**Background**

A rental firm hires out small farm carriers, orchard platforms and drill rigs. It builds their upper works itself and needs a bare, hydraulically driven rubber-track undercarriage to put under them. Hirers drive over stones, stand the machines on ridges and wash them with pressure cleaners.

**Goals**

- Carry 1,500 kg, with its centre up to 100 mm to either side.
- Travel at 3 km/h.
- Pull 7.2 kN with each track, and turn on the spot when laden at a grip of 0.8.
- Press on the ground with no more than 25 kPa, averaged under either track.
- Survive a 40 mm stone carried into a track without lasting damage.
- Let one person set the track tension and change worn running gear with hand tools.
- Let the depot exchange a damaged side without cutting or welding.

**Constraints**

- Length at most 2,600 mm, width 1,750 mm, mass 700 kg.
- At least 200 mm of ground clearance between the tracks; deck mounting faces at most 450 mm above the ground.
- The firm's deck frame has four feet, 514 mm apart across and 1,340 mm apart lengthwise. Each takes two M16 bolts, 136 mm apart lengthwise.
- The host machine supplies oil at 16 MPa, up to 30 L/min for each side, through G1/2 hoses. It also brings pump, valves and controls.
- Outdoor use in mud, from -20 to 50 °C.
- 150 units a year, at a middle price: repairs matter more than the last saving.
- The maker is a farm machinery works with its own machining, welding, sheet and tube work, moulding and paint shops. It buys from foundries, forges, heat treaters, gear cutters, rubber and plastics moulders and hydraulics dealers.

# The design

**What the load and the spot turn ask for**

I allow 632 kg for the undercarriage. With the payload that is 2,132 kg, or 20.9 kN. With the payload 100 mm off centre, one track carries 20.9/2 + 14.7 x 100/1,200 = 11.7 kN. On a ridge, a roller or the middle pair may bear nearly all of that, so I use 12 kN for the running gear.

Turning on the spot sets the drive. With a contact length of 1,500 mm and a gauge of 1,200 mm, scrubbing takes 0.8 x 20.9 x 1,500/(4 x 1,200) = 5.2 kN a track. I add 1.5 kN for rolling and track losses, an estimate still to be tested. That makes 6.7 kN.

**Choices that fix the layout**

| Question | Chosen | Weighed against it | Why that loses |
|---|---|---|---|
| Track width | 350 mm: 11.7/(0.35 x 1.5) = 22 kPa | 300 mm | 26.0 kPa |
| Contact length | 1,500 mm | 1,750 mm, near the length limit | the turn takes 7.6 kN |
| Motor | 500 cm³ orbital, direct | 400 or 630 cm³ | about 5.8 kN at the sprocket, too little for the turn; 32 L/min before leakage |
| Reduction | none | geared travel motor | another gearbox to pay for, though mostly with a brake built in, so both are still to be priced; by calculation the direct motor has the torque for the turn |
| Frame | two sides, bolted cross beams | one weldment | a bent side would have to be cut out |
| Tension | screw in series with a spring | screw alone | a 40 mm stone would have to stretch the cords by 0.8% |

**Motor and sprocket**

Eleven teeth at 90 mm pitch give a pitch radius of 157.6 mm. At 51 r/min the track runs 51 x 0.99 = 50.5 m/min, or 3.0 km/h. The motor gives about 1,140 N m at 16 MPa: 1,140/0.1576 = 7.2 kN. The turn needs 1,056 N m. Flow is 51 x 0.5 = 25.5 L/min, about 27 with leakage.

The hub sits on the shaft's taper. The sprocket is a separate plate on eight bolts, so it can be changed without pulling the hub.

**A low deck with clearance under it**

Each side frame is built on an 80 x 80 x 6 tube whose top is 280 mm above the ground. The 100 x 100 x 5 cross beams have their undersides level with that top, and 8 mm pads on them bring the deck face to 388 mm. The pads overhang the beams by 35 mm each way, so the M16 bolts pass beside the tubes.

With a side balanced on a ridge at mid-length, two pad loads of 4.3 kN act 708 mm from it at most. That makes 3.0 kN m, or about 80 MPa in the side tube. If one corner carries its side's whole payload, a cross beam sees 8.6 kN x 343 mm, about 55 MPa.

Four M12 screws and two 12 mm spring pins join each pair of flanges. The pins carry the frame's twist.

**Holding an overhung sprocket**

The motor bolts to the inboard face of an upright plate, and its nose reaches through toward the sprocket. The track's pull therefore acts 132.5 mm from the plate's middle. The worst pull comes from a jammed stone, 43 kN as worked out below. Across the rear motor screws 185 mm of plate is left: 43,000 x 132.5/(185 x 25²/6) = 295 MPa. S355 of this thickness yields at 345 MPa, so 25 mm it is. A 20 mm plate would reach 470 MPa. Behind the motor, two ribs tie the plate to a stub across the side beam.

The motor shaft sees 43 kN x 71 mm over a 45 mm diameter, or 340 MPa. Its supplier must confirm that.

**Wheels that live in mud**

Paired wheels straddle the guide horns; idler, sprocket and track guides run between them. Each side has six fixed rollers of 160 mm. At mid-length, a rocker with two axles of 140 mm wheels shares the load of a ridge between them. A carrier roller on the beam holds up the upper run.

All rollers and idlers use the same shaft, two 32005 taper roller bearings and two seals. The seal lips point outward, so fresh grease pushes dirt out. A fixed roller's housing sits on the side beam like a saddle and is held by two bolts. Each bolt clamps one cheek to one wall through a sleeve, so the tube's width tolerance does no harm.

**Tension and stones**

A 24 mm spanner turns an M24 x 3 screw and moves the idler over 80 mm. A grease cylinder would do this too, but needs a seal and valve that can leak.

The lower run leaves the idler at about 44 degrees, so the slide bears 1 + cos 44° = 1.72 times the tension. At the motor's peak pull of 9.1 kN that is 15.6 kN. The spring is preloaded to 45 mm x 406 N/mm = 18.3 kN, so driving doesn't move it. Undone with a hook spanner alone, the nut that holds it would let all of that go. A tongue on the spring plate therefore stands 8 mm deep in one of the nut's slots. A ram must push the nut clear of it first, which takes 53 mm x 406 N/mm = 21.5 kN. Before that, the idler must be wound at least 10 mm out from its inner end stop, or the stop screw takes the ram's push.

A 40 mm stone at the idler, where the cords run at 117 mm radius, asks for about 39 mm more track. That is 39/1.72 = 23 mm of recoil, out of 30. At the stop the spring gives 30.5 kN. The slide's windows bear about 2.05 times the tension. With friction of 0.15 there, the tension is 30.5/(1.72 - 0.15 x 2.05) = 21.6 kN, and the sprocket sees twice that.

**Pieces, materials and processes**

| Pieces | Material | Process and what it asks |
|---|---|---|
| Side frames, cross beams, forks | S355 | sawn tube and laser-cut plate, welded in jigs; flanges drilled and lugs reamed afterwards |
| Roller housings, rockers, idlers | ductile iron | sand-cast, at least 1.5° of draft, then machined; 2,100 housings a year repay a pattern |
| Wheels | C45 | forged, 7° draft, turned, treads hardened; 5,400 a year |
| Roller shafts | 42CrMo4 | turned from tempered bar, seats ground |
| Seal collars, bogie pins | 16MnCr5 | turned, case-hardened, ground |
| Sprockets, track guides | wear steel 450 HB | laser-cut; sprocket bored and drilled |
| Sprocket hubs, tension screws | C45 | turned; hub broached, screw's hexagon milled |
| Spring sleeves | S355 | drawn tube, faced and threaded |
| Screw thrust washers | phosphor bronze | laser-cut |

Bought: tracks, motors, bearings, seals, recoil springs, bushes, pins and screws.

**Hoses**

There are no cables. Each motor has two G1/2 ports on a slanted pad facing up, and a G1/4 drain at its inboard end. They are plugged for delivery.

**Building and servicing**

1. Weld and paint the frames; build the rollers and idlers on the bench.
2. Bolt on the rollers, hang the bogies, add the track guides.
3. Lay in the recoil spring unloaded. Press it 10 mm past its preload with a ram on the fork, run its nut on, turn a slot to the tongue and ease the ram off.
4. Fit idlers, motors, hubs and sprockets, then join the sides with the cross beams.
5. Draw the idlers back, lever the tracks on and tension them.

With the track off, a fixed roller comes away with two bolts and their sleeves, and a sprocket with eight bolts.

**Check against the brief**

- Payload: not fully shown. The tubes' 80 and 55 MPa stand against a yield of 355 MPa, but leave out the sides' own weight and fatigue at the welds. These, and the roller shafts and bearings at 12 kN, must be worked out before release; load test to follow.
- Speed and flow: met, 3.0 km/h at about 27 L/min.
- Pull: missed; the motor's estimated torque gives 7.2 kN at the sprocket, and 1.5 kN of losses leave 5.7 kN. A 630 cm³ motor would leave 7.2 x 630/500 - 1.5 = 7.6 kN, which a pull test must confirm, as torque and losses are estimates. I must ask the buyer: 34 L/min a side for it, or 2.7 km/h? Spot turn: to be tested; the margin is only 0.5 kN.
- Ground pressure: met, 22 kPa under the heavier track.
- Stone: to be tested, as the load on the motor's shaft isn't confirmed. By calculation 7 mm of stroke is left, unless the idler is drawn back more than 22 mm; its end stop then cuts the stroke short. If the windows run dry, a bigger stone that reaches the stop takes the motor plate to about 380 MPa, past yield at its surface. They must be greased; the guide tube's nipple reaches only the window beside it, so the one nearer the idler needs its own, which isn't in the model yet.
- Length: met, 2,341 mm with the idlers fully out. Width: met, 1,550 mm. Mass: 632 kg estimated without the brakes, to be weighed with them.
- Clearance: met, 216 mm under the motors' lower flange screws, 233 mm under their bodies, 255 mm under the front flanges and 280 mm under the beams. Deck faces: met, 388 mm.
- Deck bolts and G1/2 ports: met, with pads 514 x 1,340 mm apart, two M16 clearance holes 136 mm apart in each, and two such ports on each motor.
- Hand tools: met for tension; even against the spring's preload the screw takes only about 0.2 x 18.3 kN x 24 mm = 88 N m. Missed by one person for rollers, idlers and sprockets: they unbolt with hand tools, but the 84 kg track must come off first, which takes a hoist. Missed too for single wheels, which are pressed on, and for the recoil spring. Its nut must never be undone without a ram, so the tongue on the spring plate holds it until a ram pushes it clear. I supply the depot with a hand-winched track trolley and a hand-pumped ram, which one person has still to try, and I must ask the buyer whether whole spare rollers and bogies will do for single wheels.
- Exchange of a side: met, by the flange screws and pins.
- Mud, pressure cleaners and -20 to 50 °C: to be tested.
- Price: not costed; parts and work have to be priced for 150 units a year before release.

There is no parking brake, and orbital motors creep on a slope, so the machine must be chocked. Each motor therefore needs a spring-applied brake that oil releases; its torque has to be worked out for the steepest slope, which the buyer must name, and it adds length and a hose from the host machine.

Weak spots still open: the tracks stand 98 mm above the pads, so a deck that reaches over them needs spacers; I must ask the buyer whether any does. Midway between carrier roller and idler, the horns pass only 30 mm above the frame, so a track that sags more will touch it. The tension that prevents this, driving either way, must be worked out before release.

The model that follows still lacks the brakes and the grease nipples for the windows nearer the idlers. Next:

1. Price the direct motors with brakes against geared ones, and choose the brakes; release waits for both.
2. With the buyer's answer on pull, settle motors, recoil spring and motor plate, then test the pull; release waits for this too.
3. Try trolley and ram with one person, and settle the spare rollers and bogies with the buyer; release waits for these as well.

design.py (build123d, millimetres) builds the pieces and their assembly, and ends with product, the parts list, where each made piece names the folder of its shop programs. Its other words: bodies: what moves as one, the first standing still; joins: how the copies of a body hold; joints: a tree, each at 0 in the pose drawn; stops: copies that meet at the end of a range; couples: gears, screws, belts and cables; rolls: how it runs on the floor; springs: their two ends; order: each copy with the way it comes from, and how far; show: about six seconds of the product at work; along: threaded on before the wire is fixed; carries: the load of its use; yearly: how many are made in a year; spec: the ratings, loads, sizes and flows of such a product; drives: what moves each axis; tools: tool points with their payload; tolerances: datums, sizes and fits that matter, by piece. Part 1 of 3:

FILE: design.py
"""Rubber track undercarriage with two orbital motors.

x runs across, y along the tracks from the sprockets' axis, z up.
A size named ..._U is measured from the middle plane of a track, toward the other track.
"""
import math

from build123d import *


GAUGE = 1200
SIDES = {"left": -1, "right": 1}
DRAFT = 1.5  # of the sand castings, degrees
LEAD_IN = 1
EDGE_BREAK = 0.3  # milled round the motor plate, which is too large to tumble

# Rubber track 350 x 90 x 54; its steel cores and cords are one solid with the rubber
TRACK_W, PITCH, LINKS = 350, 90, 54
BELT_T = 25
CORD_H = 17  # steel cords, from the wheel path
BELT_SECTION = [(115, 0), (TRACK_W / 2, 8), (TRACK_W / 2, 21), (168, 21), (165, 19), (140, 19), (122, BELT_T)]
LUG_H, LUG_CREST, LUG_FOOT, LUG_FLARE, LUG_SUNK = 30, 14, 46, 64, 12
LONG_LUG, SHORT_LUG = (290, 346), (180, 230)  # length at the crest and at the foot
FLARE_U, NOTCH_W, NOTCH_PITCH = 100, 3, 18
FIRST_LUG = {-1: 105, 1: 145}
SLOT_W = 38
CORE_FLANK = [(14, -8), (14, 0), (20, BELT_T / 2), (20, BELT_T + LUG_H)]  # half length of a core, between two slots, at each height
HORN_H, HORN_SUNK, HORN_FOOT, HORN_TIP = 26, 5, (39, 34), (26, 16)
HORN_U = SLOT_W / 2 + HORN_FOOT[0] / 2 + 1
SAG_R = 8000
PATH_Z = LUG_H + BELT_T

# Wheels and their places
WHEEL_D, SMALL_WHEEL_D, WHEEL_W = 160, 140, 38
WHEEL_WEB, WHEEL_LIP, WHEEL_HUB_D, WHEEL_HUB_L, WHEEL_DRAFT = 8, 7, 44, 20, 7
WHEEL_FILLET, WHEEL_CHAMFER = 4, 3
BOGIE_Y, BOGIE_SPAN, BOGIE_RISE, BOGIE_SWING = 1030, 180, 35, 6
ROLLER_FIRST, ROLLER_PITCH = 320, 215  # from the bogie, each way
ROLLER_YS = sorted(BOGIE_Y + way * (ROLLER_FIRST + k * ROLLER_PITCH) for way in (-1, 1) for k in range(3))
ROLLER_Z, SMALL_Z = PATH_Z + WHEEL_D / 2, PATH_Z + SMALL_WHEEL_D / 2
BOGIE_Z = SMALL_Z + BOGIE_RISE
CARRIER_Y = 845
SPROCKET_Z, IDLER_Y, IDLER_D = 290, 1955, 200  # the cords are then LINKS pitches long

# Shaft, bearings and seals, alike in every roller and idler
BEARING_D, BEARING_OD, BEARING_W, BEARING_CUP_W, BEARING_RACE_R, BEARING_ANGLE = 25, 47, 15, 11.5, 18.7, 16  # 32005, back to back
BEARING_SEAT_D, BEARING_BORE = BEARING_D + 0.01, BEARING_OD - 0.02  # k6 and N7
BEARING_U = 33
SEAT_END_U, UNDERCUT, UNDERCUT_W = BEARING_U + BEARING_W - 1, 0.3, 2
WHEEL_BORE, WHEEL_SEAT_D = 24, 24.04  # H7/s6: wheels and seal collars are pressed on
SHAFT_MIDDLE_D, SHAFT_THREAD, SHAFT_RELIEF_D = 30, 20, 16
SHAFT_STEP_U, SHAFT_RELIEF_W, SHAFT_END_U = 80, 4, 115
CLIP_T, GROOVE_D, GROOVE_W = 1.75, 49.5, 1.85  # DIN 472, 47 x 1.75: each outer ring is pressed home against one
SHIM_BORE, SHIM_T = 37, 1  # DIN 988, between circlip and outer ring; picked for an end play of 0 to 0.05
GROOVE_U = BEARING_U - SHIM_T - CLIP_T
SEAL_D, SEAL_OD, SEAL_W, SEAL_U = 35, 50, 7, 50  # the lip points outward, so that fresh grease lifts it and flushes the labyrinth
COLLAR_L, COLLAR_NOSE_D, COLLAR_NOSE_L, COLLAR_LEAD_L = 16, 32, 1, 3.5
COLLAR_FLANGE_D, COLLAR_FLANGE_T, COLLAR_ROOT = SEAL_OD - 1, 5.5, 1  # it runs in the barrel's mouth as a labyrinth, and shuts the seal in
BARREL_D, BARREL_U = 60, 62.5
WHEEL_U = BEARING_U + BEARING_W + COLLAR_L
WASHER_T, THRUST_T = 3, 1.5
NIPPLE_THREAD, NIPPLE_BOSS_D, NIPPLE_Y, NIPPLE_FILLET = 8, 18, 34, 2

# Side beam, square tube 80 x 80 x 6
BEAM, BEAM_WALL, BEAM_R, BEAM_L, BEAM_MITRE = 80, 6, 9, 1710, 45
HOUSING_DROP = 65
BEAM_BOTTOM = ROLLER_Z + HOUSING_DROP
BEAM_TOP = BEAM_BOTTOM + BEAM
CARRIER_Z = BEAM_TOP + HOUSING_DROP
CAP_T, CAP_INSET, CAP_R, DRAIN_HOLE = 5, 3, 6, 6
BOLT, BOLT_HOLE = 12, 13.5

# Roller housing, a saddle under the beam; the channel's play lies on the side of its free cheek
CHEEK_PLAY, CHEEK_U, SPOT_U, SPOT_D = 2, 54, 51, 24
CHANNEL_W = BEAM + CHEEK_PLAY
SADDLE_BOLT_Y, SADDLE_BOLT_IN, EAR_R = 60, 21, 17
SADDLE_FLOOR, CAST_FILLET = 10, 4
SADDLE_BOLT_Z = HOUSING_DROP + SADDLE_BOLT_IN

# Each saddle bolt clamps one cheek on one wall of the beam, through a sleeve of tube 20 x 3.5 that passes the other wall and the free cheek
SLEEVE_D, SLEEVE_WALL, SLEEVE_HOLE, SLEEVE_L = 20, 3.5, 20.5, 90
SLEEVE_U = SLEEVE_L - BEAM / 2 + BEAM_WALL

# Bogie
ROCKER_WEB, ROCKER_BOSS_D, ROCKER_BOSS_U, ROCKER_HORN_Y, ROCKER_HORN_R = 18, 48, 38, 55, 12
BUSH_D, BUSH_OD, BUSH_L, BUSH_U = 25, 28, 25, 7  # ISO 3547, in an H7 seat
PIVOT_SEAL_OD, PIVOT_SEAL_W, PIVOT_SEAL_U = 35, 5, 32.5
BOGIE_LUG_T, BOGIE_LUG_W, BOGIE_LUG_H, BOGIE_LUG_R = 10, 76, 90, 26
PIVOT_D, PIVOT_HEAD_U, PIVOT_AF, PIVOT_FLAT_L = BUSH_D - 0.03, 62, 19, 10  # f7; the pin stands in both lugs, and its nut clamps it on the outer one
SPIGOT_HOLE, SPIGOT_D, SPIGOT_U = 18, 17.95, 48
PIVOT_THREAD, PIVOT_RELIEF_D, PIVOT_RELIEF_W, PIVOT_END_U = 16, 13, 3, 76
GREASE_WAY_D, GREASE_OUTLET_D, NIPPLE_DEPTH = 6, 4, 8

# Track guides between the horns
GUIDE_YS = [ROLLER_YS[0] + ROLLER_PITCH / 2, ROLLER_YS[-1] - ROLLER_PITCH / 2]
GUIDE_T, GUIDE_L, GUIDE_W, GUIDE_FOOT, GUIDE_H, GUIDE_Z = 12, 260, 60, 26, 125, 65
GUIDE_LUG_T, GUIDE_LUG_H, GUIDE_BOLT_ZS = 15, 85, (135, 170)

# Cross beams, square tube 100 x 100 x 5, with their flanges and pads
CROSS, CROSS_WALL, CROSS_R = 100, 5, 10
CROSS_Z = BEAM_TOP + CROSS / 2
FRONT_Y, REAR_Y = 322, 1662
FRONT_JOINT_U, REAR_JOINT_U = 195, 95  # where the two flanges meet
FLANGE_R, BEAM_FLANGE_T, FRAME_FLANGE_T, VENT_D = 6, 12, 15, 20
FRONT_FLANGE, FRONT_BOLTS = (160, 150), (126, 116)
REAR_FLANGE, REAR_BOLTS = (170, 140), (136, 90)  # it lies under the upper run, and is set lower
FLANGE_PIN_D, FLANGE_PIN_L, FLANGE_PINS = 12, 26, [(-66, 0), (66, 0)]  # they carry the frame's twist
PAD_X, PAD_W, PAD_L, PAD_T, PAD_HOLE, PAD_HOLES = 257, 100, 170, 8, 17, 136  # for the M16 bolts of the buyer's deck
GUSSET_W, GUSSET_H, GUSSET_TOE, GUSSET_SPACING = 32, 52, 6, 56
FRONT_BEAM_L, REAR_BEAM_L = (GAUGE - 2 * (u + BEAM_FLANGE_T) for u in (FRONT_JOINT_U, REAR_JOINT_U))

# What stands on the side beam is hardly higher than the beam itself, which leaves the upper run 30 to sag
DECK_Z = BEAM_TOP + BEAM / 2
NOTCH_PLAY = 1  # of a plate that straddles a tube

# Two gussets lap the side beam's walls and cradle the stub; they spread the frame's twist and the motor's torque along the beam
STUB_GUSSET_T, STUB_GUSSET_LAP, STUB_GUSSET_NOSE, STUB_GUSSET_TAIL, STUB_GUSSET_TOE = 8, 30, 30, 120, 12
STUB_END_U = BEAM / 2 + 2 * STUB_GUSSET_T  # it leaves a land for the outer gusset's weld
FRONT_STUB_L = FRONT_JOINT_U - FRAME_FLANGE_T + STUB_END_U  # tube 100 x 80 x 6

# Motor plate; its forked tail is welded round the stub
MOTOR_U, PLATE_R, PLATE_TAIL = 145, 115, (255, 392)
PLATE_T = 25  # ahead of the ribs, the plate alone bears the track's pull on the overhung sprocket
PLATE_L = FRONT_Y - CROSS / 2
RIB_T, RIB_NOSE, RIB_START_Y, RIB_HEEL, RIB_SPACING = 8, 30, 85, 20, 48

# Orbital motor, wheel mount, 500 cm3 a turn; z from its mounting face toward the end cover
MOTOR_BODY, MOTOR_CORNER, MOTOR_CORNER_R, SEAM = 114, 52, 14, 0.8
MOTOR_FLANGE, MOTOR_FLANGE_T, MOTOR_FLANGE_R, MOTOR_PCD, MOTOR_SCREW, MOTOR_SCREW_HOLE = 158, 18, 15, 180, 14, 15
WEAR_Z, GEAR_Z, VALVE_PLATE_Z, VALVE_Z, COVER_Z, MOTOR_END_Z = 78, 92, 148, 164, 204, 234
COVER_D, COVER_FILLET = 104, 10
TIE_BOLT, TIE_SPACING, TIE_L, TIE_BOSS_D, TIE_BOSS_L = 10, 80, 145, 22, 25  # the upper two bolts are longer, and stand on bosses
PORT_PAD, PORT_PAD_Y, PORT_Z, PORT_ANGLE, PORT_SPACING = (92, 48), 72, 202, 42, 45
PORT_D, PORT_PITCH, PORT_DEPTH = 20.955, 1.814, 16  # G1/2
DRAIN_D, DRAIN_PITCH, DRAIN_DEPTH = 13.157, 1.337, 14  # G1/4
CHECK_BLOCK, CHECK_BLOCK_X, CHECK_BLOCK_Z = (42, 58), 76, 195
PILOT_D, PILOT_L, NOSE_D, NOSE_L = 125, 12, 108, 90
MOTOR_SHAFT_D, MOTOR_SHAFT_L, MOTOR_TAPER, MOTOR_SHOULDER_Z = 45, 82, 1 / 10, -98  # shaft end DIN 1448, 45 x 110
END_THREAD, END_PITCH, END_THREAD_L = 30, 2, 28
KEY_B, KEY_H, KEY_L, KEY_R, KEYWAY_R = 12, 8, 70, 15.4, 23.7  # DIN 6885 A, with the floors of its seat and keyway
CUP_D, TAPER_W, TAPER_ZS, MOTOR_SEAL_D, MOTOR_SEAL_W = 85, 21, (-74, 45), 62, 8  # 30209
ROLLERS, ROLLER_D, ROLLER_CIRCLE_R, ORBIT = 7, 18, 35, 4
# Gear ring, rollers and star come as a matched set, ground to length within the band either way; more end play would leak
GEAR_END_PLAY, GEAR_BAND = 0.1, 0.055
STAR_L = VALVE_PLATE_Z - GEAR_Z - GEAR_END_PLAY
SPLINE_D, VALVE_SPLINE_D, DRIVE_ZS, VALVE_DRIVE_ZS = 32, 16, (33, 115), (138, 175)
DISC_D, DISC_T, BALANCE_T, OIL_PORT_D, OIL_PORT_R, CHAMBER_R, BODY_SEAL_D = 64, 22, 16, 6.2, 24, 33, 96  # a port is no wider than a land
VALVE_LEAD = 90 / (ROLLERS - 1)  # degrees: a land of the disc shuts the largest chamber, and the oil turns the star
# The balance ring is stepped: either port's pressure acts on more of its back than of its face, and holds it on the disc
BALANCE_FACE_D, BALANCE_TAIL_D, BALANCE_FLANGE_T, BALANCE_RELIEF, FEED_D = 52, 45, 6, 1, 4
POST_D, INNER_GALLERY_D, OUTER_GALLERY_D, FEED_RS = 24, 40, 76, (15, 19.5)  # the drain runs up the post, inside both galleries
MOTOR_SPRING_D, MOTOR_SPRING_L, MOTOR_SPRING_R = 7, 14, 28
SEAL_GROOVE, SEAL_CORD = (2.6, 2), (1.8, 2.4)  # width and depth

# Sprocket and hub
TEETH, TOOTH, TOOTH_FILLET = 11, [(23, 0), (18, 12), (8, 24)], 4  # half width at each height above the root; a core has 3.5 of play each way
PITCH_R = TEETH * PITCH / math.tau
ROOT_R = PITCH_R - CORD_H
SPROCKET_T, SPROCKET_WINDOW_D, SPROCKET_WINDOW_R = 25, 46, 96
HUB_D, HUB_NECK_D, HUB_L, HUB_FLANGE_D, HUB_FLANGE_T, HUB_PCD, HUB_BOLTS = 70, 80, 84, 124, 15, 98, 8
HUB_PILOT_D = HUB_D - 0.05
HUB_U = MOTOR_U + MOTOR_SHOULDER_Z
END_WASHER_D, END_WASHER_T, SPRING_WASHER_T = 60, 5, 2.5
# Castle nut DIN 937: tightened to 600 N m, it draws the hub onto the taper, which then carries the torque by friction
END_NUT_AF, END_NUT_H, CROWN_D, CROWN_H, CROWN_SLOT, SPLIT_PIN_HOLE = 46, 18, 42, 7, 7, 6.3
END_NUT_U = HUB_U - HUB_L - END_WASHER_T
SPLIT_PIN_U = END_NUT_U - END_NUT_H + CROWN_SLOT / 2

# Idler and tensioner
IDLER_W, IDLER_RIM, IDLER_WEB, IDLER_HUB_D, IDLER_WINDOWS, IDLER_WINDOW_D, IDLER_WINDOW_R = 30, 12, 12, 66, 6, 32, 62
IDLER_NIPPLE_U, IDLER_NIPPLE_R, IDLER_SPOT_D = 23, 30, 14
TAKE_UP = (-45, 35)
SLIDE, SLIDE_WALL, SLIDE_R, SLIDE_L = 60, 6, 9, 332
# The slide runs in the windows of two guide plates, which straddle the side beam and carry the rear flange
GUIDE_PLATE_T, GUIDE_PLATE_OUT, GUIDE_PLATE_ZS, GUIDE_PLATE_GAP, WINDOW = 15, 56, (250, 366), 164, SLIDE + 1.5
GUIDE_PLATE_YS = [REAR_Y + way * (GUIDE_PLATE_GAP + GUIDE_PLATE_T) / 2 for way in (-1, 1)]
GUIDE_TUBE_L = 165  # of the side beam's tube: a closed, greased room for the screw
GUIDE_TUBE_Y = GUIDE_PLATE_YS[0] - GUIDE_PLATE_T / 2 - GUIDE_TUBE_L
BULKHEAD_W, BULKHEAD_H, BULKHEAD_T, BULKHEAD_HOLE = 92, 86, 12, 39  # the screw's journal slides in the hole
# The nut plate floats in a greased pocket through both sides of the slide, so that the slide rocks in its windows without bending the screw
NUT_PLATE_H, NUT_PLATE_T, NUT_FLOAT, NUT_END_PLAY, POCKET_LIP, POCKET_RELIEF_D = 40, 25, 3, 0.5, 11, 6
POCKET_H, POCKET_L = NUT_PLATE_H + 2 * NUT_FLOAT, NUT_PLATE_T + NUT_END_PLAY
POCKET_Z = POCKET_LIP + (POCKET_L - SLIDE_L) / 2  # from the slide tube's middle
STOP_SCREW, STOP_SCREW_L, STOP_HEAD_D = 10, 12, 16
FORK_DEPTH, FORK_PLATE_T, FORK_PLATE_H, FORK_PLATE_W = 115, 20, 72, 188
FORK_ARM_H, FORK_ARM_TIP, FORK_SLOT = 60, 30, 24.4
IDLER_SHIM_T = 2  # DIN 988, at each side of the idler; picked from 0.5 to 3.5 to suit the width of the welded fork
SCREW_THREAD, SCREW_PITCH, SCREW_L, SCREW_COLLAR_D, SCREW_COLLAR_L, SCREW_RELIEF_D, SCREW_RELIEF_W = 24, 3, 130, 44, 10, 19.5, 6
LOCK_THREAD, LOCK_PITCH, LOCK_NUT_RUN, LOCK_WASHER_T, LOCK_NUT_AF, LOCK_NUT_H = 30, 2, 22.5, 4, 46, 15
HEXAGON_AF, HEXAGON_D, HEXAGON_L, HEXAGON_RELIEF_D, HEXAGON_RELIEF_W = 24, 27, 22, 23, 7
JOURNAL_D, JOURNAL_L, SCREW_THRUST_BORE = 38, 90, 30.5  # the journal's length leaves room to lay the recoil spring in unloaded
SLIDE_END_Y = IDLER_Y - FORK_DEPTH - FORK_PLATE_T
SLIDE_Y = SLIDE_END_Y - SLIDE_L / 2
NUT_PLATE_Y = SLIDE_Y + POCKET_Z + NUT_END_PLAY / 2
STOP_YS = [REAR_Y + way * (GUIDE_PLATE_GAP - STOP_HEAD_D) / 2 - end for way, end in zip((-1, 1), TAKE_UP)]  # each meets a guide plate

# Recoil: the screw is locked to a sleeve, which a preloaded spring pushes toward the idler until the sleeve's nut meets the spring plate
RECOIL = 30  # the idler gives way to a stone until the screw's collar meets the bulkhead
SPRING_OD, SPRING_WIRE, SPRING_COILS, SPRING_FREE, SPRING_FITTED, SPRING_RATE = 76, 18, 13, 360, 315, 406  # active coils; N/mm
SPRING_SEAT, SPRING_SEAT_T, SPRING_SEAT_PLAY, SPRING_SEAT_LAND = 78, 12, 0.4, 6  # square, so that the side beam keeps it from turning
SLEEVE_NUT_D, SLEEVE_NUT_H, SLEEVE_NUT_PITCH, SLEEVE_NUT_SLOT, SLEEVE_NUT_GAP = 58, 11, 1.5, (3.5, 8), 2  # DIN 1804; the gap is to the lock washer
# A tongue in the nut's upper slot keeps it from being undone before a ram has pushed it clear; its bevelled tip finds the slot again after a recoil
NUT_TONGUE_W, NUT_TONGUE_L, NUT_TONGUE_H, NUT_TONGUE_BEVEL = 5, 8, 16, 1.5
NUT_TONGUE_R = SLEEVE_NUT_D / 2 - SLEEVE_NUT_SLOT[0] + 1  # of its foot, from the nut's axis
SPRING_PLATE_W, SPRING_PLATE_T = 112, 20
SPRING_GUSSET_L, SPRING_GUSSET_H, SPRING_GUSSET_T, SPRING_GUSSET_LAP, SPRING_GUSSET_TOE = 120, 76, 8, 18, 12
SPRING_SLEEVE_D, SPRING_SLEEVE_WALL = 38, 3.5  # drawn tube; greased inside and out
SPRING_SLEEVE_L = SPRING_SEAT_LAND + SPRING_SEAT_T + SPRING_FITTED + SPRING_PLATE_T + SLEEVE_NUT_H + SLEEVE_NUT_GAP
SCREW_SHANK_L = THRUST_T + SPRING_SLEEVE_L + LOCK_WASHER_T + LOCK_NUT_RUN
SCREW_Y = GUIDE_TUBE_Y + RECOIL
SPRING_SLEEVE_Y = SCREW_Y - JOURNAL_L - THRUST_T - SPRING_SLEEVE_L
SPRING_Y = SPRING_SLEEVE_Y + SLEEVE_NUT_GAP + SLEEVE_NUT_H + SPRING_PLATE_T

UP = (Align.CENTER, Align.CENTER, Align.MIN)
DOWN = (Align.CENTER, Align.CENTER, Align.MAX)


def slope(degrees):
    return math.tan(math.radians(degrees))


def turned(*profile):
    """A solid of revolution about z from (radius, z) points."""
    with BuildPart() as part:
        with BuildSketch(Plane.XZ):
            Polygon(*profile, align=None)
        revolve(axis=Axis.Z)
    return part.part


def ring(bore, outside, length):
    return turned((bore / 2, 0), (outside / 2, 0), (outside / 2, length), (bore / 2, length))


def tangent(a, b):
    """The straight that runs clockwise from circle a to circle b, each (x, y, radius); a negative radius is passed on its other side."""
    heading = math.atan2(b[1] - a[1], b[0] - a[0]) + math.asin((b[2] - a[2]) / math.dist(a[:2], b[:2]))
    return [(x - r * math.sin(heading), y + r * math.cos(heading)) for x, y, r in (a, b)]


def wrapped(*circles):
    """A closed line of straights and arcs, clockwise round the circles; a radius of 0 is a corner."""
    runs = [tangent(a, b) for a, b in zip(circles, circles[1:] + circles[:1])]
    with BuildLine(mode=Mode.PRIVATE) as line:
        for (start, end), (leave, _), circle in zip(runs, runs[1:] + runs[:1], circles[1:] + circles[:1]):
            straight = Line(start, end)
            if circle[2]:
                TangentArc(end, leave, tangent=straight % 1)
    return line.wire()


# ---------------------------------------------------------------- track

CORD_LINE = Plane.YZ * wrapped(
    (0, SPROCKET_Z, PITCH_R),
    (CARRIER_Y, CARRIER_Z + SMALL_WHEEL_D / 2 + CORD_H + SAG_R, -SAG_R),
    (IDLER_Y, CROSS_Z, IDLER_D / 2 + CORD_H),
    (ROLLER_YS[-1], ROLLER_Z, WHEEL_D / 2 + CORD_H),
    (ROLLER_YS[0], ROLLER_Z, WHEEL_D / 2 + CORD_H))


def on_track(distance):
    """The plane of the wheel path at that distance along the cords: x across, z outward."""
    share = distance / CORD_LINE.length % 1
    outward = Vector(1, 0, 0).cross(CORD_LINE % share)
    return Plane(CORD_LINE @ share - outward * CORD_H, (1, 0, 0), outward)


def frustum(foot, crest):
    """A block with flat, sloping sides between two rectangles, each (x from, x to, width along y, z)."""
    with BuildPart() as block:
        with BuildSketch(Plane.XZ):
            Polygon((foot[0], foot[3]), (foot[1], foot[3]), (crest[1], crest[3]), (crest[0], crest[3]), align=None)
        extrude(amount=foot[2], both=True)
        with BuildSketch(Plane.YZ):
            Polygon((-foot[2] / 2, foot[3]), (foot[2] / 2, foot[3]), (crest[2] / 2, crest[3]), (-crest[2] / 2, crest[3]), align=None)
        extrude(amount=TRACK_W, both=True, mode=Mode.INTERSECT)
    return block.part


def tread_bar(crest, foot, flared):
    top = BELT_T + LUG_H
    with BuildPart() as bar:
        add(frustum((-foot / 2, foot / 2, LUG_FOOT, LUG_SUNK), (-crest / 2, crest / 2, LUG_CREST, top)))
        if flared:
            add(frustum((FLARE_U, foot / 2, LUG_FLARE, LUG_SUNK), (FLARE_U + LUG_H, crest / 2, LUG_CREST, top)))
            mirror(about=Plane.YZ)
        with Locations((0, 0, top)), GridLocations(NOTCH_PITCH, 0, crest // NOTCH_PITCH - 1, 1):
            Box(NOTCH_W, LUG_FOOT, NOTCH_W, rotation=(0, 45, 0), mode=Mode.SUBTRACT)
    return bar.part


def rubber_track(side):
    links = [FIRST_LUG[side] + k * PITCH for k in range(-LINKS // 2 + 1, LINKS // 2 + 1)]
    long_bar, short_bar = tread_bar(*LONG_LUG, flared=True), tread_bar(*SHORT_LUG, flared=False)
    with BuildPart() as horns:
        add(frustum(*[(HORN_U - w / 2, HORN_U + w / 2, l, z) for (w, l), z in ((HORN_FOOT, HORN_SUNK), (HORN_TIP, -HORN_H))]))
        mirror(about=Plane.YZ)
    with BuildPart() as slots:  # the steel cores keep their length where the track bends
        with BuildSketch(Plane.YZ):
            for s in links:
                flanks = [on_track(s + k * PITCH).from_local_coords((0, way * w, h)) for k, way in ((0, 1), (1, -1)) for w, h in CORE_FLANK[::way]]
                Polygon(*[(p.Y, p.Z) for p in flanks], align=None)
        extrude(amount=SLOT_W / 2, both=True)
    with BuildPart() as track:
        start = on_track(0)
        with BuildSketch(Plane(start.origin, start.x_dir, -start.y_dir)):
            Polygon(*BELT_SECTION, *[(-u, h) for u, h in reversed(BELT_SECTION)], align=None)
        sweep(path=CORD_LINE)
        add([on_track(s) * feature for k, s in enumerate(links) for feature in (short_bar if k % 2 else long_bar, horns.part)])
        add(slots.part, mode=Mode.SUBTRACT)
    return track.part


def make_left_track():
    return rubber_track(SIDES["left"])


def make_right_track():
    return rubber_track(SIDES["right"])


# ---------------------------------------------------------------- welded frames

def box_tube(width, height, wall, radius, length):
    """Along z, about its middle."""
    with BuildPart() as tube:
        with BuildSketch():
            RectangleRounded(width, height, radius)
            RectangleRounded(width - 2 * wall, height - 2 * wall, radius - wall, mode=Mode.SUBTRACT)
        extrude(amount=length / 2, both=True)
    return tube.part


def plate(width, height, radius, thickness, *holes):
    """A flat plate about its middle; holes are (diameter, places)."""
    with BuildPart() as part:
        with BuildSketch():
            RectangleRounded(width, height, radius)
            for diameter, places in holes:
                with Locations(*places):
                    Circle(diameter / 2, mode=Mode.SUBTRACT)
        extrude(amount=thickness / 2, both=True)
    return part.part


def corners(width, height):
    return [(i * width / 2, j * height / 2) for i in (-1, 1) for j in (-1, 1)]


def nipple_way(y):
    """Along y: a saddle's nipple faces away from the nearer track guide."""
    return 1 if y > min(GUIDE_YS, key=lambda guide: abs(guide - y)) else -1


# The saddle bolts, as (along the beam from its middle, above its middle, the way along x in which the free cheek lies)
BEAM_HOLES = [(y + way * SADDLE_BOLT_Y - BOGIE_Y, top * (BEAM / 2 - SADDLE_BOLT_IN), -top * nipple_way(y))
              for y, top in [*((y, -1) for y in ROLLER_YS), (CARRIER_Y, 1)] for way in (-1, 1)]


def make_side_beam():
    with BuildPart() as beam:
        add(box_tube(BEAM, BEAM, BEAM_WALL, BEAM_R, BEAM_L), rotation=(90, 0, 0))
        top = BEAM_L / 2 - BEAM * slope(BEAM_MITRE)
        with BuildSketch(Plane.YZ):
            Polygon((-BEAM_L / 2, -BEAM / 2), (BEAM_L / 2, -BEAM / 2), (top, BEAM / 2), (-top, BEAM / 2), align=None)
        extrude(amount=BEAM, both=True, mode=Mode.INTERSECT)
        for way, diameter in ((1, SLEEVE_HOLE), (-1, BOLT_HOLE)):
            with Locations(*[Plane((0, y, z), z_dir=(way * free, 0, 0)) for y, z, free in BEAM_HOLES]):
                Cylinder(diameter / 2, BEAM, align=UP, mode=Mode.SUBTRACT)
        Cylinder(DRAIN_HOLE / 2, BEAM, align=DOWN, mode=Mode.SUBTRACT)
    return beam.part


def make_beam_sleeve():
    return ring(SLEEVE_D - 2 * SLEEVE_WALL, SLEEVE_D, SLEEVE_L)


def make_beam_cap():
    return plate(BEAM - 2 * CAP_INSET, round(BEAM / math.cos(math.radians(BEAM_MITRE))) - 2 * CAP_INSET, CAP_R, CAP_T)


def make_stub_cap():
    return plate(CROSS - 2 * CAP_INSET, BEAM - 2 * CAP_INSET, CAP_R, CAP_T, (DRAIN_HOLE, [(0, BEAM_WALL + DRAIN_HOLE - BEAM / 2)]))


def make_front_stub():
    return box_tube(CROSS, BEAM, BEAM_WALL, BEAM_R, FRONT_STUB_L)


def make_stub_gusset():
    """About the stub's axis, with x along the track. Its nose reaches up to the lower motor rib."""
    front, rear, toe = -CROSS / 2 - STUB_GUSSET_NOSE, CROSS / 2 + STUB_GUSSET_TAIL, CROSS / 2 + STUB_GUSSET_TOE
    foot, shoulder, nose, top = -BEAM / 2 - STUB_GUSSET_LAP, -BEAM / 2 - BEAM_R, -(RIB_SPACING + RIB_T) / 2, BEAM / 2 - BEAM_R
    with BuildPart() as gusset:
        with BuildSketch():
            Polygon((front, foot), (rear, foot), (rear, shoulder), (toe, top), (0, top), (0, nose), (-toe, nose), (front, shoulder), align=None)
            RectangleRounded(CROSS + NOTCH_PLAY, BEAM, CAP_R, mode=Mode.SUBTRACT)
        extrude(amount=STUB_GUSSET_T / 2, both=True)
    return gusset.part


def make_front_cross_beam():
    return box_tube(CROSS, CROSS, CROSS_WALL, CROSS_R, FRONT_BEAM_L)


def make_rear_cross_beam():
    return box_tube(CROSS, CROSS, CROSS_WALL, CROSS_R, REAR_BEAM_L)


def beam_flange_plate(size, bolts):
    return plate(*size, FLANGE_R, BEAM_FLANGE_T, (BOLT_HOLE, corners(*bolts)), (FLANGE_PIN_D, FLANGE_PINS), (VENT_D, [(0, 0)]))


def frame_flange_plate(size, bolts):
    return plate(*size, FLANGE_R, FRAME_FLANGE_T, (BOLT, corners(*bolts)), (FLANGE_PIN_D, FLANGE_PINS))


def make_beam_flange():
    return beam_flange_plate(FRONT_FLANGE, FRONT_BOLTS)


def make_rear_beam_flange():
    return beam_flange_plate(REAR_FLANGE, REAR_BOLTS)


def make_frame_flange():
    return frame_flange_plate(FRONT_FLANGE, FRONT_BOLTS)


def make_rear_frame_flange():
    return frame_flange_plate(REAR_FLANGE, REAR_BOLTS)


def make_pad():
    return plate(PAD_W, PAD_L, 3, PAD_T, (PAD_HOLE, [(0, -PAD_HOLES / 2), (0, PAD_HOLES / 2)]))


def make_pad_gusset():
    with BuildPart() as gusset:
        with BuildSketch():
            Polygon((0, 0), (0, -GUSSET_H), (GUSSET_TOE, -GUSSET_H), (GUSSET_W, -GUSSET_TOE), (GUSSET_W, 0), align=None)
        extrude(amount=PAD_T / 2, both=True)
    return gusset.part


MOTOR_SCREWS = corners(MOTOR_PCD / math.sqrt(2), MOTOR_PCD / math.sqrt(2))


def make_motor_plate():
    (low, high), tip = (z - SPROCKET_Z for z in PLATE_TAIL), PLATE_L + CROSS - CAP_R
    with BuildPart() as part:
        with BuildSketch():
            make_face(wrapped((0, 0, PLATE_R), (tip, high - CAP_R, CAP_R), (tip, low + CAP_R, CAP_R), (PLATE_L, low - CAP_R, -CAP_R)).edges())
            with Locations((PLATE_L + CROSS, DECK_Z - SPROCKET_Z)):
                RectangleRounded(2 * CROSS, BEAM + NOTCH_PLAY, CAP_R, mode=Mode.SUBTRACT)
            Circle(PILOT_D / 2, mode=Mode.SUBTRACT)
            with Locations(*MOTOR_SCREWS):
                Circle(MOTOR_SCREW / 2, mode=Mode.SUBTRACT)
        extrude(amount=PLATE_T / 2, both=True)
        chamfer([e for e in part.edges().filter_by(GeomType.CIRCLE) if abs(e.radius - PILOT_D / 2) < 0.01], LEAD_IN)
    return part.part


def make_motor_rib():
    """Its corner lies where the motor plate meets the stub."""
    width, length = MOTOR_U - PLATE_T + BEAM / 2, PLATE_L - RIB_START_Y
    with BuildPart() as rib:
        with BuildSketch():
            Polygon((0, 0), (0, -length), (RIB_NOSE, -length), (width, -RIB_HEEL), (width, 0), align=None)
        extrude(amount=RIB_T / 2, both=True)
    return rib.part


def pivot_lug(hole):
    with BuildPart() as lug:
        with BuildSketch():
            edge = BOGIE_LUG_W / 2 - CAP_R
            make_face(wrapped((0, 0, BOGIE_LUG_R), (-edge, BOGIE_LUG_H - CAP_R, CAP_R), (edge, BOGIE_LUG_H - CAP_R, CAP_R)).edges())
            Circle(hole / 2, mode=Mode.SUBTRACT)
        extrude(amount=BOGIE_LUG_T / 2, both=True)
    return lug.part


def make_bogie_lug():
    return pivot_lug(BUSH_D)


def make_outer_bogie_lug():
    return pivot_lug(SPIGOT_HOLE)


def make_guide_lug():
    """Its origin lies on the beam's underside."""
    with BuildPart() as lug:
        with BuildSketch() as flat:
            Rectangle(GUIDE_W, GUIDE_LUG_H, align=(Align.CENTER, Align.MAX))
            fillet(flat.vertices().group_by(Axis.Y)[0], CAP_R)
            with Locations(*[(0, z - BEAM_BOTTOM) for z in GUIDE_BOLT_ZS]):
                Circle(BOLT_HOLE / 2, mode=Mode.SUBTRACT)
        extrude(amount=GUIDE_LUG_T / 2, both=True)
    return lug.part


def make_track_guide():
    half = [(GUIDE_L / 2 - 40, 0), (GUIDE_L / 2, GUIDE_FOOT - 14), (GUIDE_L / 2, GUIDE_FOOT), (GUIDE_W / 2, GUIDE_FOOT), (GUIDE_W / 2, GUIDE_H)]
    with BuildPart() as guide:
        with BuildSketch() as flat:
            Polygon(*half, *[(-x, y) for x, y in reversed(half)], align=None)
            fillet([v for v in flat.vertices() if abs(v.X) < GUIDE_W and v.Y < GUIDE_H / 2], GUIDE_FOOT)
            fillet([v for v in flat.vertices() if abs(v.X) > GUIDE_L / 2 - 1 or v.Y > GUIDE_H - 1], 5)
            with Locations(*[(0, z - GUIDE_Z) for z in GUIDE_BOLT_ZS]):
                Circle(BOLT_HOLE / 2, mode=Mode.SUBTRACT)
        extrude(amount=GUIDE_T / 2, both=True)
    return guide.part


# ---------------------------------------------------------------- rollers and bogie

def bearing_bore():
    """What is bored out of a barrel, along z: two circlip grooves, the seats of bearings and seals, and the lead-ins."""
    r, seat = BEARING_BORE / 2, SEAL_OD / 2
    half = [(r, GROOVE_U), (GROOVE_D / 2, GROOVE_U), (GROOVE_D / 2, GROOVE_U + GROOVE_W), (r, GROOVE_U + GROOVE_W),
            (r, SEAL_U - LEAD_IN / 2), (r + LEAD_IN / 2, SEAL_U), (seat, SEAL_U), (seat, BARREL_U - LEAD_IN), (seat + LEAD_IN, BARREL_U), (0, BARREL_U)]
    return turned(*half, *[(a, -z) for a, z in reversed(half)])


def drafted_boss(diameter, half_length):
    """Along z, thickest at the parting z = 0."""
    r = diameter / 2
    return turned((0, -half_length), (r, -half_length), (r + half_length * slope(DRAFT), 0), (r, half_length), (0, half_length))


def nipple_boss(stock):
    """Along z from the barrel's axis."""
    return turned((0, 0), (NIPPLE_BOSS_D / 2 + (NIPPLE_Y + stock) * slope(5), 0), (NIPPLE_BOSS_D / 2, NIPPLE_Y + stock), (0, NIPPLE_Y + stock))


def boss_foot(casting, centre):
    """The edges along which a nipple's boss meets its barrel."""
    return [e for e in casting.edges().filter_by(GeomType.BSPLINE) if (e @ 0.5 - Vector(centre)).length < NIPPLE_BOSS_D * 2 / 3]


def housing_casting(stock=0):
    """The saddle and its barrel along x, parted at y = 0, with that much on the faces to be machined."""
    reach, lean = SADDLE_BOLT_Y + EAR_R + 1, slope(DRAFT)
    with BuildPart() as casting:
        with BuildSketch(Plane.YZ):
            make_face(wrapped((0, 0, BARREL_D / 2 - 5), (-SADDLE_BOLT_Y, SADDLE_BOLT_Z, EAR_R), (0, SADDLE_BOLT_Z + EAR_R + 2, 0),
                              (SADDLE_BOLT_Y, SADDLE_BOLT_Z, EAR_R)).edges())
        extrude(amount=CHEEK_U, both=True)
        with BuildSketch():
            tip = CHEEK_U - reach * lean
            Polygon((CHEEK_U, 0), (tip, reach), (-tip, reach), (-CHEEK_U, 0), (-tip, -reach), (tip, -reach), align=None)
        extrude(amount=2 * SADDLE_BOLT_Z, both=True, mode=Mode.INTERSECT)
        for way in (-1, 1):  # the window between the cheeks
            for y in (0, reach):
                with BuildSketch(Plane.XZ.offset(way * y)), Locations((0, HOUSING_DROP - SADDLE_FLOOR - (reach - y) * lean)):
                    RectangleRounded(BEAM - 2 * (reach - y) * lean, 2 * HOUSING_DROP, CAST_FILLET, align=(Align.CENTER, Align.MAX))
            loft(mode=Mode.SUBTRACT)
        Cylinder(BARREL_D / 2, 2 * (BARREL_U + stock), rotation=(0, 90, 0))
        edges = casting.edges().filter_by_position(Axis.Z, 0, HOUSING_DROP).filter_by_position(Axis.X, -CHEEK_U, CHEEK_U)
        fillet([e for e in edges if abs(math.hypot((e @ 0.5).Y, (e @ 0.5).Z) - BARREL_D / 2) < 0.05], CAST_FILLET - 1)
        add(nipple_boss(stock), rotation=(-90, 0, 0))
        fillet(boss_foot(casting, (0, BARREL_D / 2, 0)), NIPPLE_FILLET)
    return casting.part


def make_roller_housing():
    """Its free cheek lies toward +x."""
    with BuildPart() as housing:
        add(housing_casting())
        with Locations((CHEEK_PLAY / 2, 0, HOUSING_DROP)):
            Box(CHANNEL_W, 4 * SADDLE_BOLT_Y, HOUSING_DROP, align=UP, mode=Mode.SUBTRACT)
        add(bearing_bore(), rotation=(0, 90, 0), mode=Mode.SUBTRACT)
        Cylinder(NIPPLE_THREAD / 2, NIPPLE_Y, rotation=(-90, 0, 0), align=UP, mode=Mode.SUBTRACT)
        with Locations(Plane((-SPOT_U, 0, SADDLE_BOLT_Z), (0, 1, 0), (-1, 0, 0))), GridLocations(2 * SADDLE_BOLT_Y, 0, 2, 1):
            Cylinder(SPOT_D / 2, SPOT_U, align=UP, mode=Mode.SUBTRACT)
            Cylinder(BOLT_HOLE / 2, SPOT_U, align=DOWN, mode=Mode.SUBTRACT)
        with Locations(Plane((0, 0, SADDLE_BOLT_Z), (0, 1, 0), (1, 0, 0))), GridLocations(2 * SADDLE_BOLT_Y, 0, 2, 1):
            Cylinder(SLEEVE_HOLE / 2, CHEEK_U, align=UP, mode=Mode.SUBTRACT)
    return housing.part


ROCKER_BARRELS = [(way * BOGIE_SPAN / 2, -BOGIE_RISE) for way in (-1, 1)]


def rocker_casting(stock=0):
    """Pivot along z, y up, parted at z = 0. Its horns meet the beam at each end of the swing."""
    swing = math.radians(BOGIE_SWING)
    horn = (BEAM_BOTTOM - BOGIE_Z - ROCKER_HORN_R - ROCKER_HORN_Y * math.sin(swing)) / math.cos(swing)
    with BuildPart() as casting:
        with BuildSketch():
            make_face(wrapped((*ROCKER_BARRELS[0], BARREL_D / 2 - 6), (-ROCKER_HORN_Y, horn, ROCKER_HORN_R),
                              (ROCKER_HORN_Y, horn, ROCKER_HORN_R), (*ROCKER_BARRELS[1], BARREL_D / 2 - 6)).edges())
        extrude(amount=ROCKER_WEB / 2, taper=2 * DRAFT)
        mirror(about=Plane.XY)
        add(drafted_boss(ROCKER_BOSS_D - 2 * stock * slope(DRAFT), ROCKER_BOSS_U + stock))
        for x, y in ROCKER_BARRELS:
            with Locations((x, y)):
                add(drafted_boss(BARREL_D - 2 * stock * slope(DRAFT), BARREL_U + stock))
                add(nipple_boss(stock), rotation=(0, math.copysign(90, x), 0))
        arcs = casting.edges().filter_by(GeomType.CIRCLE).filter_by(lambda e: e.radius > ROCKER_BOSS_D / 2)
        fillet([e for e in arcs if abs(abs(e.arc_center.Z) - ROCKER_WEB / 2) < 0.01], CAST_FILLET)
        split(bisect_by=Plane.XY)
        for x, y in ROCKER_BARRELS:
            fillet(boss_foot(casting, (x + math.copysign(BARREL_D / 2, x), y, 0)), NIPPLE_FILLET)
        mirror(about=Plane.XY)
    return casting.part


def make_rocker():
    r, seat, u = BUSH_OD / 2, PIVOT_SEAL_OD / 2, ROCKER_BOSS_U
    half = [(r, PIVOT_SEAL_U - LEAD_IN / 2), (r + LEAD_IN / 2, PIVOT_SEAL_U), (seat, PIVOT_SEAL_U), (seat, u - LEAD_IN / 2), (seat + LEAD_IN / 2, u), (0, u)]
    with BuildPart() as rocker:
        add(rocker_casting())
        add(turned(*half, *[(a, -z) for a, z in reversed(half)]), mode=Mode.SUBTRACT)
        for x, y in ROCKER_BARRELS:
            with Locations((x, y)):
                add(bearing_bore(), mode=Mode.SUBTRACT)
                Cylinder(NIPPLE_THREAD / 2, NIPPLE_Y, rotation=(0, math.copysign(90, x), 0), align=UP, mode=Mode.SUBTRACT)
    return rocker.part


def make_bogie_pin():
    """z = 0 is the rocker's middle plane. Grease passes from the nipple in its head to the room between the bushes."""
    r, spigot, thread, relief, neck = PIVOT_D / 2, SPIGOT_D / 2, PIVOT_THREAD / 2, PIVOT_RELIEF_D / 2, -SPIGOT_U - PIVOT_RELIEF_W
    with BuildPart() as pin:
        add(turned((0, -PIVOT_END_U), (thread - 1.5, -PIVOT_END_U), (thread, 1.5 - PIVOT_END_U), (thread, neck), (relief, neck), (relief, -SPIGOT_U),
                   (spigot - LEAD_IN / 2, -SPIGOT_U), (spigot, LEAD_IN / 2 - SPIGOT_U), (spigot, -BEAM / 2), (r - LEAD_IN, -BEAM / 2),
                   (r, 2.5 * LEAD_IN - BEAM / 2), (r, PIVOT_HEAD_U - LEAD_IN), (r - LEAD_IN, PIVOT_HEAD_U), (0, PIVOT_HEAD_U)))
        with Locations((0, 0, PIVOT_HEAD_U)):
            CounterBoreHole(GREASE_WAY_D / 2, NIPPLE_THREAD / 2, NIPPLE_DEPTH, PIVOT_HEAD_U + GREASE_OUTLET_D)
            with GridLocations(0, PIVOT_AF + PIVOT_D, 1, 2):
                Box(PIVOT_D, PIVOT_D, PIVOT_FLAT_L, align=DOWN, mode=Mode.SUBTRACT)
        Cylinder(GREASE_OUTLET_D / 2, PIVOT_D, rotation=(0, 90, 0), align=UP, mode=Mode.SUBTRACT)
    return pin.part


def dish(diameter):
    """The forged hollow of a wheel, as (radius, z) from the hub's face to the lip."""
    lip, lean = diameter / 2 - WHEEL_LIP, slope(WHEEL_DRAFT)
    return [(WHEEL_HUB_D / 2, WHEEL_HUB_L), (WHEEL_HUB_D / 2 + (WHEEL_HUB_L - WHEEL_WEB) * lean, WHEEL_WEB),
            (lip - (WHEEL_W - WHEEL_WEB) * lean, WHEEL_WEB), (lip, WHEEL_W)]


def wheel(diameter):
    r, bore = diameter / 2, WHEEL_BORE / 2
    *hollow, (lip, _) = dish(diameter)
    wall = lip - LEAD_IN * slope(WHEEL_DRAFT)  # where the lip's inner chamfer meets the forged wall
    with BuildPart() as part:
        with BuildSketch(Plane.XZ) as section:
            Polygon((bore, LEAD_IN), (bore, WHEEL_HUB_L - LEAD_IN), (bore + LEAD_IN, WHEEL_HUB_L), *hollow,
                    (wall, WHEEL_W - LEAD_IN), (wall + LEAD_IN, WHEEL_W), (r - LEAD_IN, WHEEL_W),
                    (r, WHEEL_W - LEAD_IN), (r, WHEEL_CHAMFER), (r - WHEEL_CHAMFER, 0), (bore + LEAD_IN, 0), align=None)
            fillet(section.vertices().filter_by_position(Axis.Y, WHEEL_WEB - 1, WHEEL_WEB + 1), WHEEL_FILLET)
        revolve(axis=Axis.Z)
    return part.part


def make_road_wheel():
    return wheel(WHEEL_D)


def make_small_wheel():
    return wheel(SMALL_WHEEL_D)


def make_roller_shaft():
    seat, stub, thread = BEARING_SEAT_D / 2, WHEEL_SEAT_D / 2, SHAFT_THREAD / 2
    half = [(SHAFT_MIDDLE_D / 2, BEARING_U), (seat - UNDERCUT, BEARING_U), (seat - UNDERCUT, BEARING_U + UNDERCUT_W), (seat, BEARING_U + UNDERCUT_W),
            (seat, SEAT_END_U), (stub, SEAT_END_U + 1), (stub, SHAFT_STEP_U - LEAD_IN),
            (stub - LEAD_IN, SHAFT_STEP_U), (SHAFT_RELIEF_D / 2, SHAFT_STEP_U), (SHAFT_RELIEF_D / 2, SHAFT_STEP_U + SHAFT_RELIEF_W),
            (thread, SHAFT_STEP_U + SHAFT_RELIEF_W), (thread, SHAFT_END_U - 2), (thread - 2, SHAFT_END_U), (0, SHAFT_END_U)]
    return turned(*half, *[(r, -z) for r, z in reversed(half)])


def make_seal_collar():
    """Its nose bears on the bearing's inner ring at z = 0."""
    bore, nose, r, flange, back = WHEEL_BORE / 2, COLLAR_NOSE_D / 2, SEAL_D / 2, COLLAR_FLANGE_D / 2, COLLAR_L - COLLAR_FLANGE_T
    return turned((bore + 0.5, 0), (nose, 0), (nose, COLLAR_NOSE_L), (r, COLLAR_NOSE_L + COLLAR_LEAD_L), (r, back - COLLAR_ROOT),
                  (r + COLLAR_ROOT, back), (flange, back), (flange, COLLAR_L), (bore, COLLAR_L), (bore, 0.5))

# ---------------------------------------------------------------- idler and tensioner

def idler_casting(stock=0):
    """Parted at z = 0, with that much on the rim and the hub's faces."""
    hub, rim, lean = IDLER_HUB_D / 2, IDLER_D / 2 - IDLER_RIM, slope(2 * DRAFT)
    half = [(0, BARREL_U + stock), (hub - (BARREL_U + stock) * slope(DRAFT), BARREL_U + stock), (hub, IDLER_WEB / 2),
            (rim, IDLER_WEB / 2), (rim + IDLER_W / 2 * lean, IDLER_W / 2), (IDLER_D / 2 + stock, IDLER_W / 2)]
    with BuildPart() as casting:
        with BuildSketch(Plane.XZ) as section:
            Polygon((0, 0), *half, (IDLER_D / 2 + stock * (1 + 0.3), 0), align=None)
            fillet(section.vertices().filter_by_position(Axis.Y, IDLER_WEB / 2 - 1, IDLER_WEB / 2 + 1), CAST_FILLET)
        revolve(axis=Axis.Z)
        with PolarLocations(IDLER_WINDOW_R, IDLER_WINDOWS):
            Cone(IDLER_WINDOW_D / 2, IDLER_WINDOW_D / 2 + IDLER_W * lean, IDLER_W, align=UP, mode=Mode.SUBTRACT)
        mirror(about=Plane.XY)
    return casting.part


def make_idler():
    with BuildPart() as idler:
        add(idler_casting())
        chamfer(idler.edges().filter_by(GeomType.CIRCLE).group_by(SortBy.RADIUS)[-1], WHEEL_CHAMFER)
        add(bearing_bore(), mode=Mode.SUBTRACT)
        with Locations(Plane((0, IDLER_NIPPLE_R, IDLER_NIPPLE_U), z_dir=(0, 1, 0))):
            Cylinder(IDLER_SPOT_D / 2, NIPPLE_DEPTH, align=UP, mode=Mode.SUBTRACT)
            Cylinder(NIPPLE_THREAD / 2, IDLER_NIPPLE_R, align=DOWN, mode=Mode.SUBTRACT)
    return idler.part


def make_guide_plate():
    """About the slide's axis, with x toward the other track and y up."""
    low, high = (z - DECK_Z for z in GUIDE_PLATE_ZS)
    with BuildPart() as part:
        with BuildSketch():
            with Locations((-GUIDE_PLATE_OUT, low)):
                RectangleRounded(GUIDE_PLATE_OUT + REAR_JOINT_U - FRAME_FLANGE_T, high - low, CAP_R, align=Align.MIN)
            with Locations((0, -BEAM)):
                RectangleRounded(BEAM + NOTCH_PLAY, BEAM, CAP_R, mode=Mode.SUBTRACT)
            RectangleRounded(WINDOW, WINDOW, CAP_R, mode=Mode.SUBTRACT)
        extrude(amount=GUIDE_PLATE_T / 2, both=True)
    return part.part


def make_guide_tube():
    with BuildPart() as tube:
        add(box_tube(BEAM, BEAM, BEAM_WALL, BEAM_R, GUIDE_TUBE_L))
        Cylinder(NIPPLE_THREAD / 2, BEAM, rotation=(0, 90, 0), align=UP, mode=Mode.SUBTRACT)
    return tube.part


def make_bulkhead():
    """It stands on the side beam, and leaves a land for the weld round the guide tube."""
    return plate(BULKHEAD_W, BULKHEAD_H, CAP_R, BULKHEAD_T, (BULKHEAD_HOLE, [(0, (BEAM - BULKHEAD_H) / 2)]))


def make_slide_tube():
    with BuildPart() as tube:
        add(box_tube(SLIDE, SLIDE, SLIDE_WALL, SLIDE_R, SLIDE_L))
        with Locations(*[(0, 0, y - SLIDE_Y) for y in STOP_YS]):
            Cylinder(STOP_SCREW / 2, SLIDE, rotation=(0, 90, 0), align=UP, mode=Mode.SUBTRACT)
        with BuildSketch(Plane.YZ), Locations((0, POCKET_Z)):
            Rectangle(POCKET_H, POCKET_L)
            with GridLocations(POCKET_H - POCKET_RELIEF_D, POCKET_L, 2, 2):
                Circle(POCKET_RELIEF_D / 2)
        extrude(amount=SLIDE, both=True, mode=Mode.SUBTRACT)
    return tube.part


def make_nut_plate():
    return plate(SLIDE, NUT_PLATE_H, CAP_R, NUT_PLATE_T, (SCREW_THREAD, [(0, 0)]))


def make_fork_plate():
    return plate(FORK_PLATE_W, FORK_PLATE_H, CAP_R, FORK_PLATE_T)


def make_fork_arm():
    """About the idler's axis; the track's pull keeps the shaft at the bottom of the slot."""
    bottom, root = (FORK_SLOT - WHEEL_SEAT_D) / 2, DECK_Z - CROSS_Z
    half = [(FORK_ARM_TIP - 10, FORK_ARM_H / 2), (FORK_ARM_TIP, FORK_ARM_H / 2 - 10), (FORK_ARM_TIP, FORK_SLOT / 2 + 2), (FORK_ARM_TIP - 4, FORK_SLOT / 2),
            (bottom, FORK_SLOT / 2)]
    with BuildPart() as arm:
        with BuildSketch():
            Polygon((-FORK_DEPTH, root + FORK_ARM_H / 2), *half, *[(x, -y) for x, y in reversed(half)], (-FORK_DEPTH, root - FORK_ARM_H / 2), align=None)
            with Locations((bottom, 0)):
                Circle(FORK_SLOT / 2, mode=Mode.SUBTRACT)
        extrude(amount=WHEEL_HUB_L / 2, both=True)
    return arm.part


def make_tension_screw():
    """The collar's stop face lies at z = 0; the journal's shoulder bears on the thrust washer."""
    r, lock, journal, neck = SCREW_THREAD / 2, LOCK_THREAD / 2, JOURNAL_D / 2, SCREW_COLLAR_L + SCREW_RELIEF_W
    start = -JOURNAL_L - SCREW_SHANK_L
    end, flats = start - HEXAGON_L, start - HEXAGON_RELIEF_W
    with BuildPart() as screw:
        add(turned((0, end), (HEXAGON_D / 2 - LEAD_IN, end), (HEXAGON_D / 2, end + LEAD_IN), (HEXAGON_D / 2, flats), (HEXAGON_RELIEF_D / 2, flats),
                   (HEXAGON_RELIEF_D / 2, start), (HEXAGON_D / 2, start), (lock, start + 1.5), (lock, -JOURNAL_L),
                   (journal - LEAD_IN / 2, -JOURNAL_L), (journal, LEAD_IN / 2 - JOURNAL_L), (journal, 0),
                   (SCREW_COLLAR_D / 2, 0), (SCREW_COLLAR_D / 2, SCREW_COLLAR_L), (SCREW_RELIEF_D / 2, SCREW_COLLAR_L), (SCREW_RELIEF_D / 2, neck),
                   (r, neck), (r, SCREW_L - 2), (r - 2, SCREW_L), (0, SCREW_L)))
        with BuildSketch(Plane.XY.offset(end)):
            Circle(HEXAGON_D)
            RegularPolygon(HEXAGON_AF / 2, 6, major_radius=False, mode=Mode.SUBTRACT)
        extrude(amount=flats - end, mode=Mode.SUBTRACT)
    return screw.part


def make_screw_thrust_washer():
    with BuildPart() as washer:
        with BuildSketch():
            Circle(JOURNAL_D / 2)
            Circle(SCREW_THRUST_BORE / 2, mode=Mode.SUBTRACT)
        extrude(amount=THRUST_T)
    return washer.part


def make_spring_plate():
    """It stands on the side beam, with its hole in line with the bulkhead's."""
    return plate(SPRING_PLATE_W, BULKHEAD_H, CAP_R, SPRING_PLATE_T, (BULKHEAD_HOLE, [(0, (BEAM - BULKHEAD_H) / 2)]))


def make_nut_tongue():
    """About the nut's axis; its root lies on the spring plate at y = 0, and is welded there outside the nut."""
    root, tip, shoulder = NUT_TONGUE_W / 2, NUT_TONGUE_W / 2 - NUT_TONGUE_BEVEL, NUT_TONGUE_BEVEL - NUT_TONGUE_L
    with BuildPart() as tongue:
        with BuildSketch(Plane.XY.offset(NUT_TONGUE_R + NUT_TONGUE_H / 2)):
            Polygon((-root, 0), (-root, shoulder), (-tip, -NUT_TONGUE_L), (tip, -NUT_TONGUE_L), (root, shoulder), (root, 0), align=None)
        extrude(amount=NUT_TONGUE_H / 2, both=True)
    return tongue.part


def make_spring_gusset():
    """It laps the side beam's wall; its origin lies where the spring plate stands on the beam."""
    with BuildPart() as gusset:
        with BuildSketch():
            Polygon((0, -SPRING_GUSSET_LAP), (SPRING_GUSSET_L, -SPRING_GUSSET_LAP), (SPRING_GUSSET_L, SPRING_GUSSET_TOE),
                    (SPRING_GUSSET_TOE, SPRING_GUSSET_H), (0, SPRING_GUSSET_H), align=None)
        extrude(amount=SPRING_GUSSET_T / 2, both=True)
    return gusset.part


def make_spring_sleeve():
    """Its threaded end lies at z = 0."""
    r, bore = SPRING_SLEEVE_D / 2, SPRING_SLEEVE_D / 2 - SPRING_SLEEVE_WALL
    return turned((bore, 0), (r - LEAD_IN, 0), (r, LEAD_IN), (r, SPRING_SLEEVE_L), (bore, SPRING_SLEEVE_L))


def make_spring_seat():
    return plate(SPRING_SEAT, SPRING_SEAT, CAP_R, SPRING_SEAT_T, (SPRING_SLEEVE_D + SPRING_SEAT_PLAY, [(0, 0)]))


# ---------------------------------------------------------------- sprocket

HUB_HOLES = [(p.position.X, p.position.Y) for p in PolarLocations(HUB_PCD / 2, HUB_BOLTS).local_locations]


def make_sprocket():
    """A tooth points along +x."""
    base, waist, tip = TOOTH
    flank = [(math.sqrt((ROOT_R + h) ** 2 - w ** 2), w) for w, h in (base, waist, tip)]
    with BuildSketch() as tooth:
        with BuildLine():
            ThreePointArc(*flank)
            ThreePointArc(*[(x, -y) for x, y in flank])
            Line(flank[2], (flank[2][0], -tip[0]))
            Polyline(flank[0], (ROOT_R / 2, 0), (flank[0][0], -base[0]))
        make_face()
    with BuildPart() as sprocket:
        with BuildSketch() as flat:
            Circle(ROOT_R)
            with PolarLocations(0, TEETH):
                add(tooth.sketch)
            fillet([v for v in flat.vertices() if min(abs(math.hypot(v.X, v.Y) - ROOT_R - h) for h in (0, tip[1])) < 0.01], TOOTH_FILLET)
            with PolarLocations(SPROCKET_WINDOW_R, HUB_BOLTS, 180 / HUB_BOLTS):
                Circle(SPROCKET_WINDOW_D / 2, mode=Mode.SUBTRACT)
            with Locations(*HUB_HOLES):
                Circle(BOLT_HOLE / 2, mode=Mode.SUBTRACT)
            Circle(HUB_D / 2, mode=Mode.SUBTRACT)
        extrude(amount=SPROCKET_T / 2, both=True)
        chamfer(sprocket.edges().filter_by(GeomType.CIRCLE).filter_by(lambda e: abs(e.radius - HUB_D / 2) < 0.01).sort_by(Axis.Z)[-1], LEAD_IN)
    return sprocket.part


def taper_r(length):
    """Of the motor's shaft, that far from the taper's thick end."""
    return (MOTOR_SHAFT_D - length * MOTOR_TAPER) / 2


def make_sprocket_hub():
    """z = 0 is the sprocket's middle plane; the keyway lies toward +x."""
    pilot, flange, neck, seat, back, front = HUB_PILOT_D / 2, HUB_FLANGE_D / 2, HUB_NECK_D / 2, SPROCKET_T / 2, HUB_U, HUB_U - HUB_L
    with BuildPart() as hub:
        add(turned((taper_r(HUB_L), front), (pilot - LEAD_IN, front), (pilot, front + LEAD_IN), (pilot, seat), (flange, seat), (flange, seat + HUB_FLANGE_T),
                   (neck, seat + HUB_FLANGE_T), (neck, back - LEAD_IN), (neck - LEAD_IN, back), (taper_r(LEAD_IN) + LEAD_IN, back),
                   (taper_r(LEAD_IN), back - LEAD_IN)))
        with BuildSketch():
            Rectangle(KEYWAY_R, KEY_B, align=(Align.MIN, Align.CENTER))
            with Locations(*HUB_HOLES):
                Circle(BOLT / 2)
        extrude(amount=HUB_L, both=True, mode=Mode.SUBTRACT)
    return hub.part
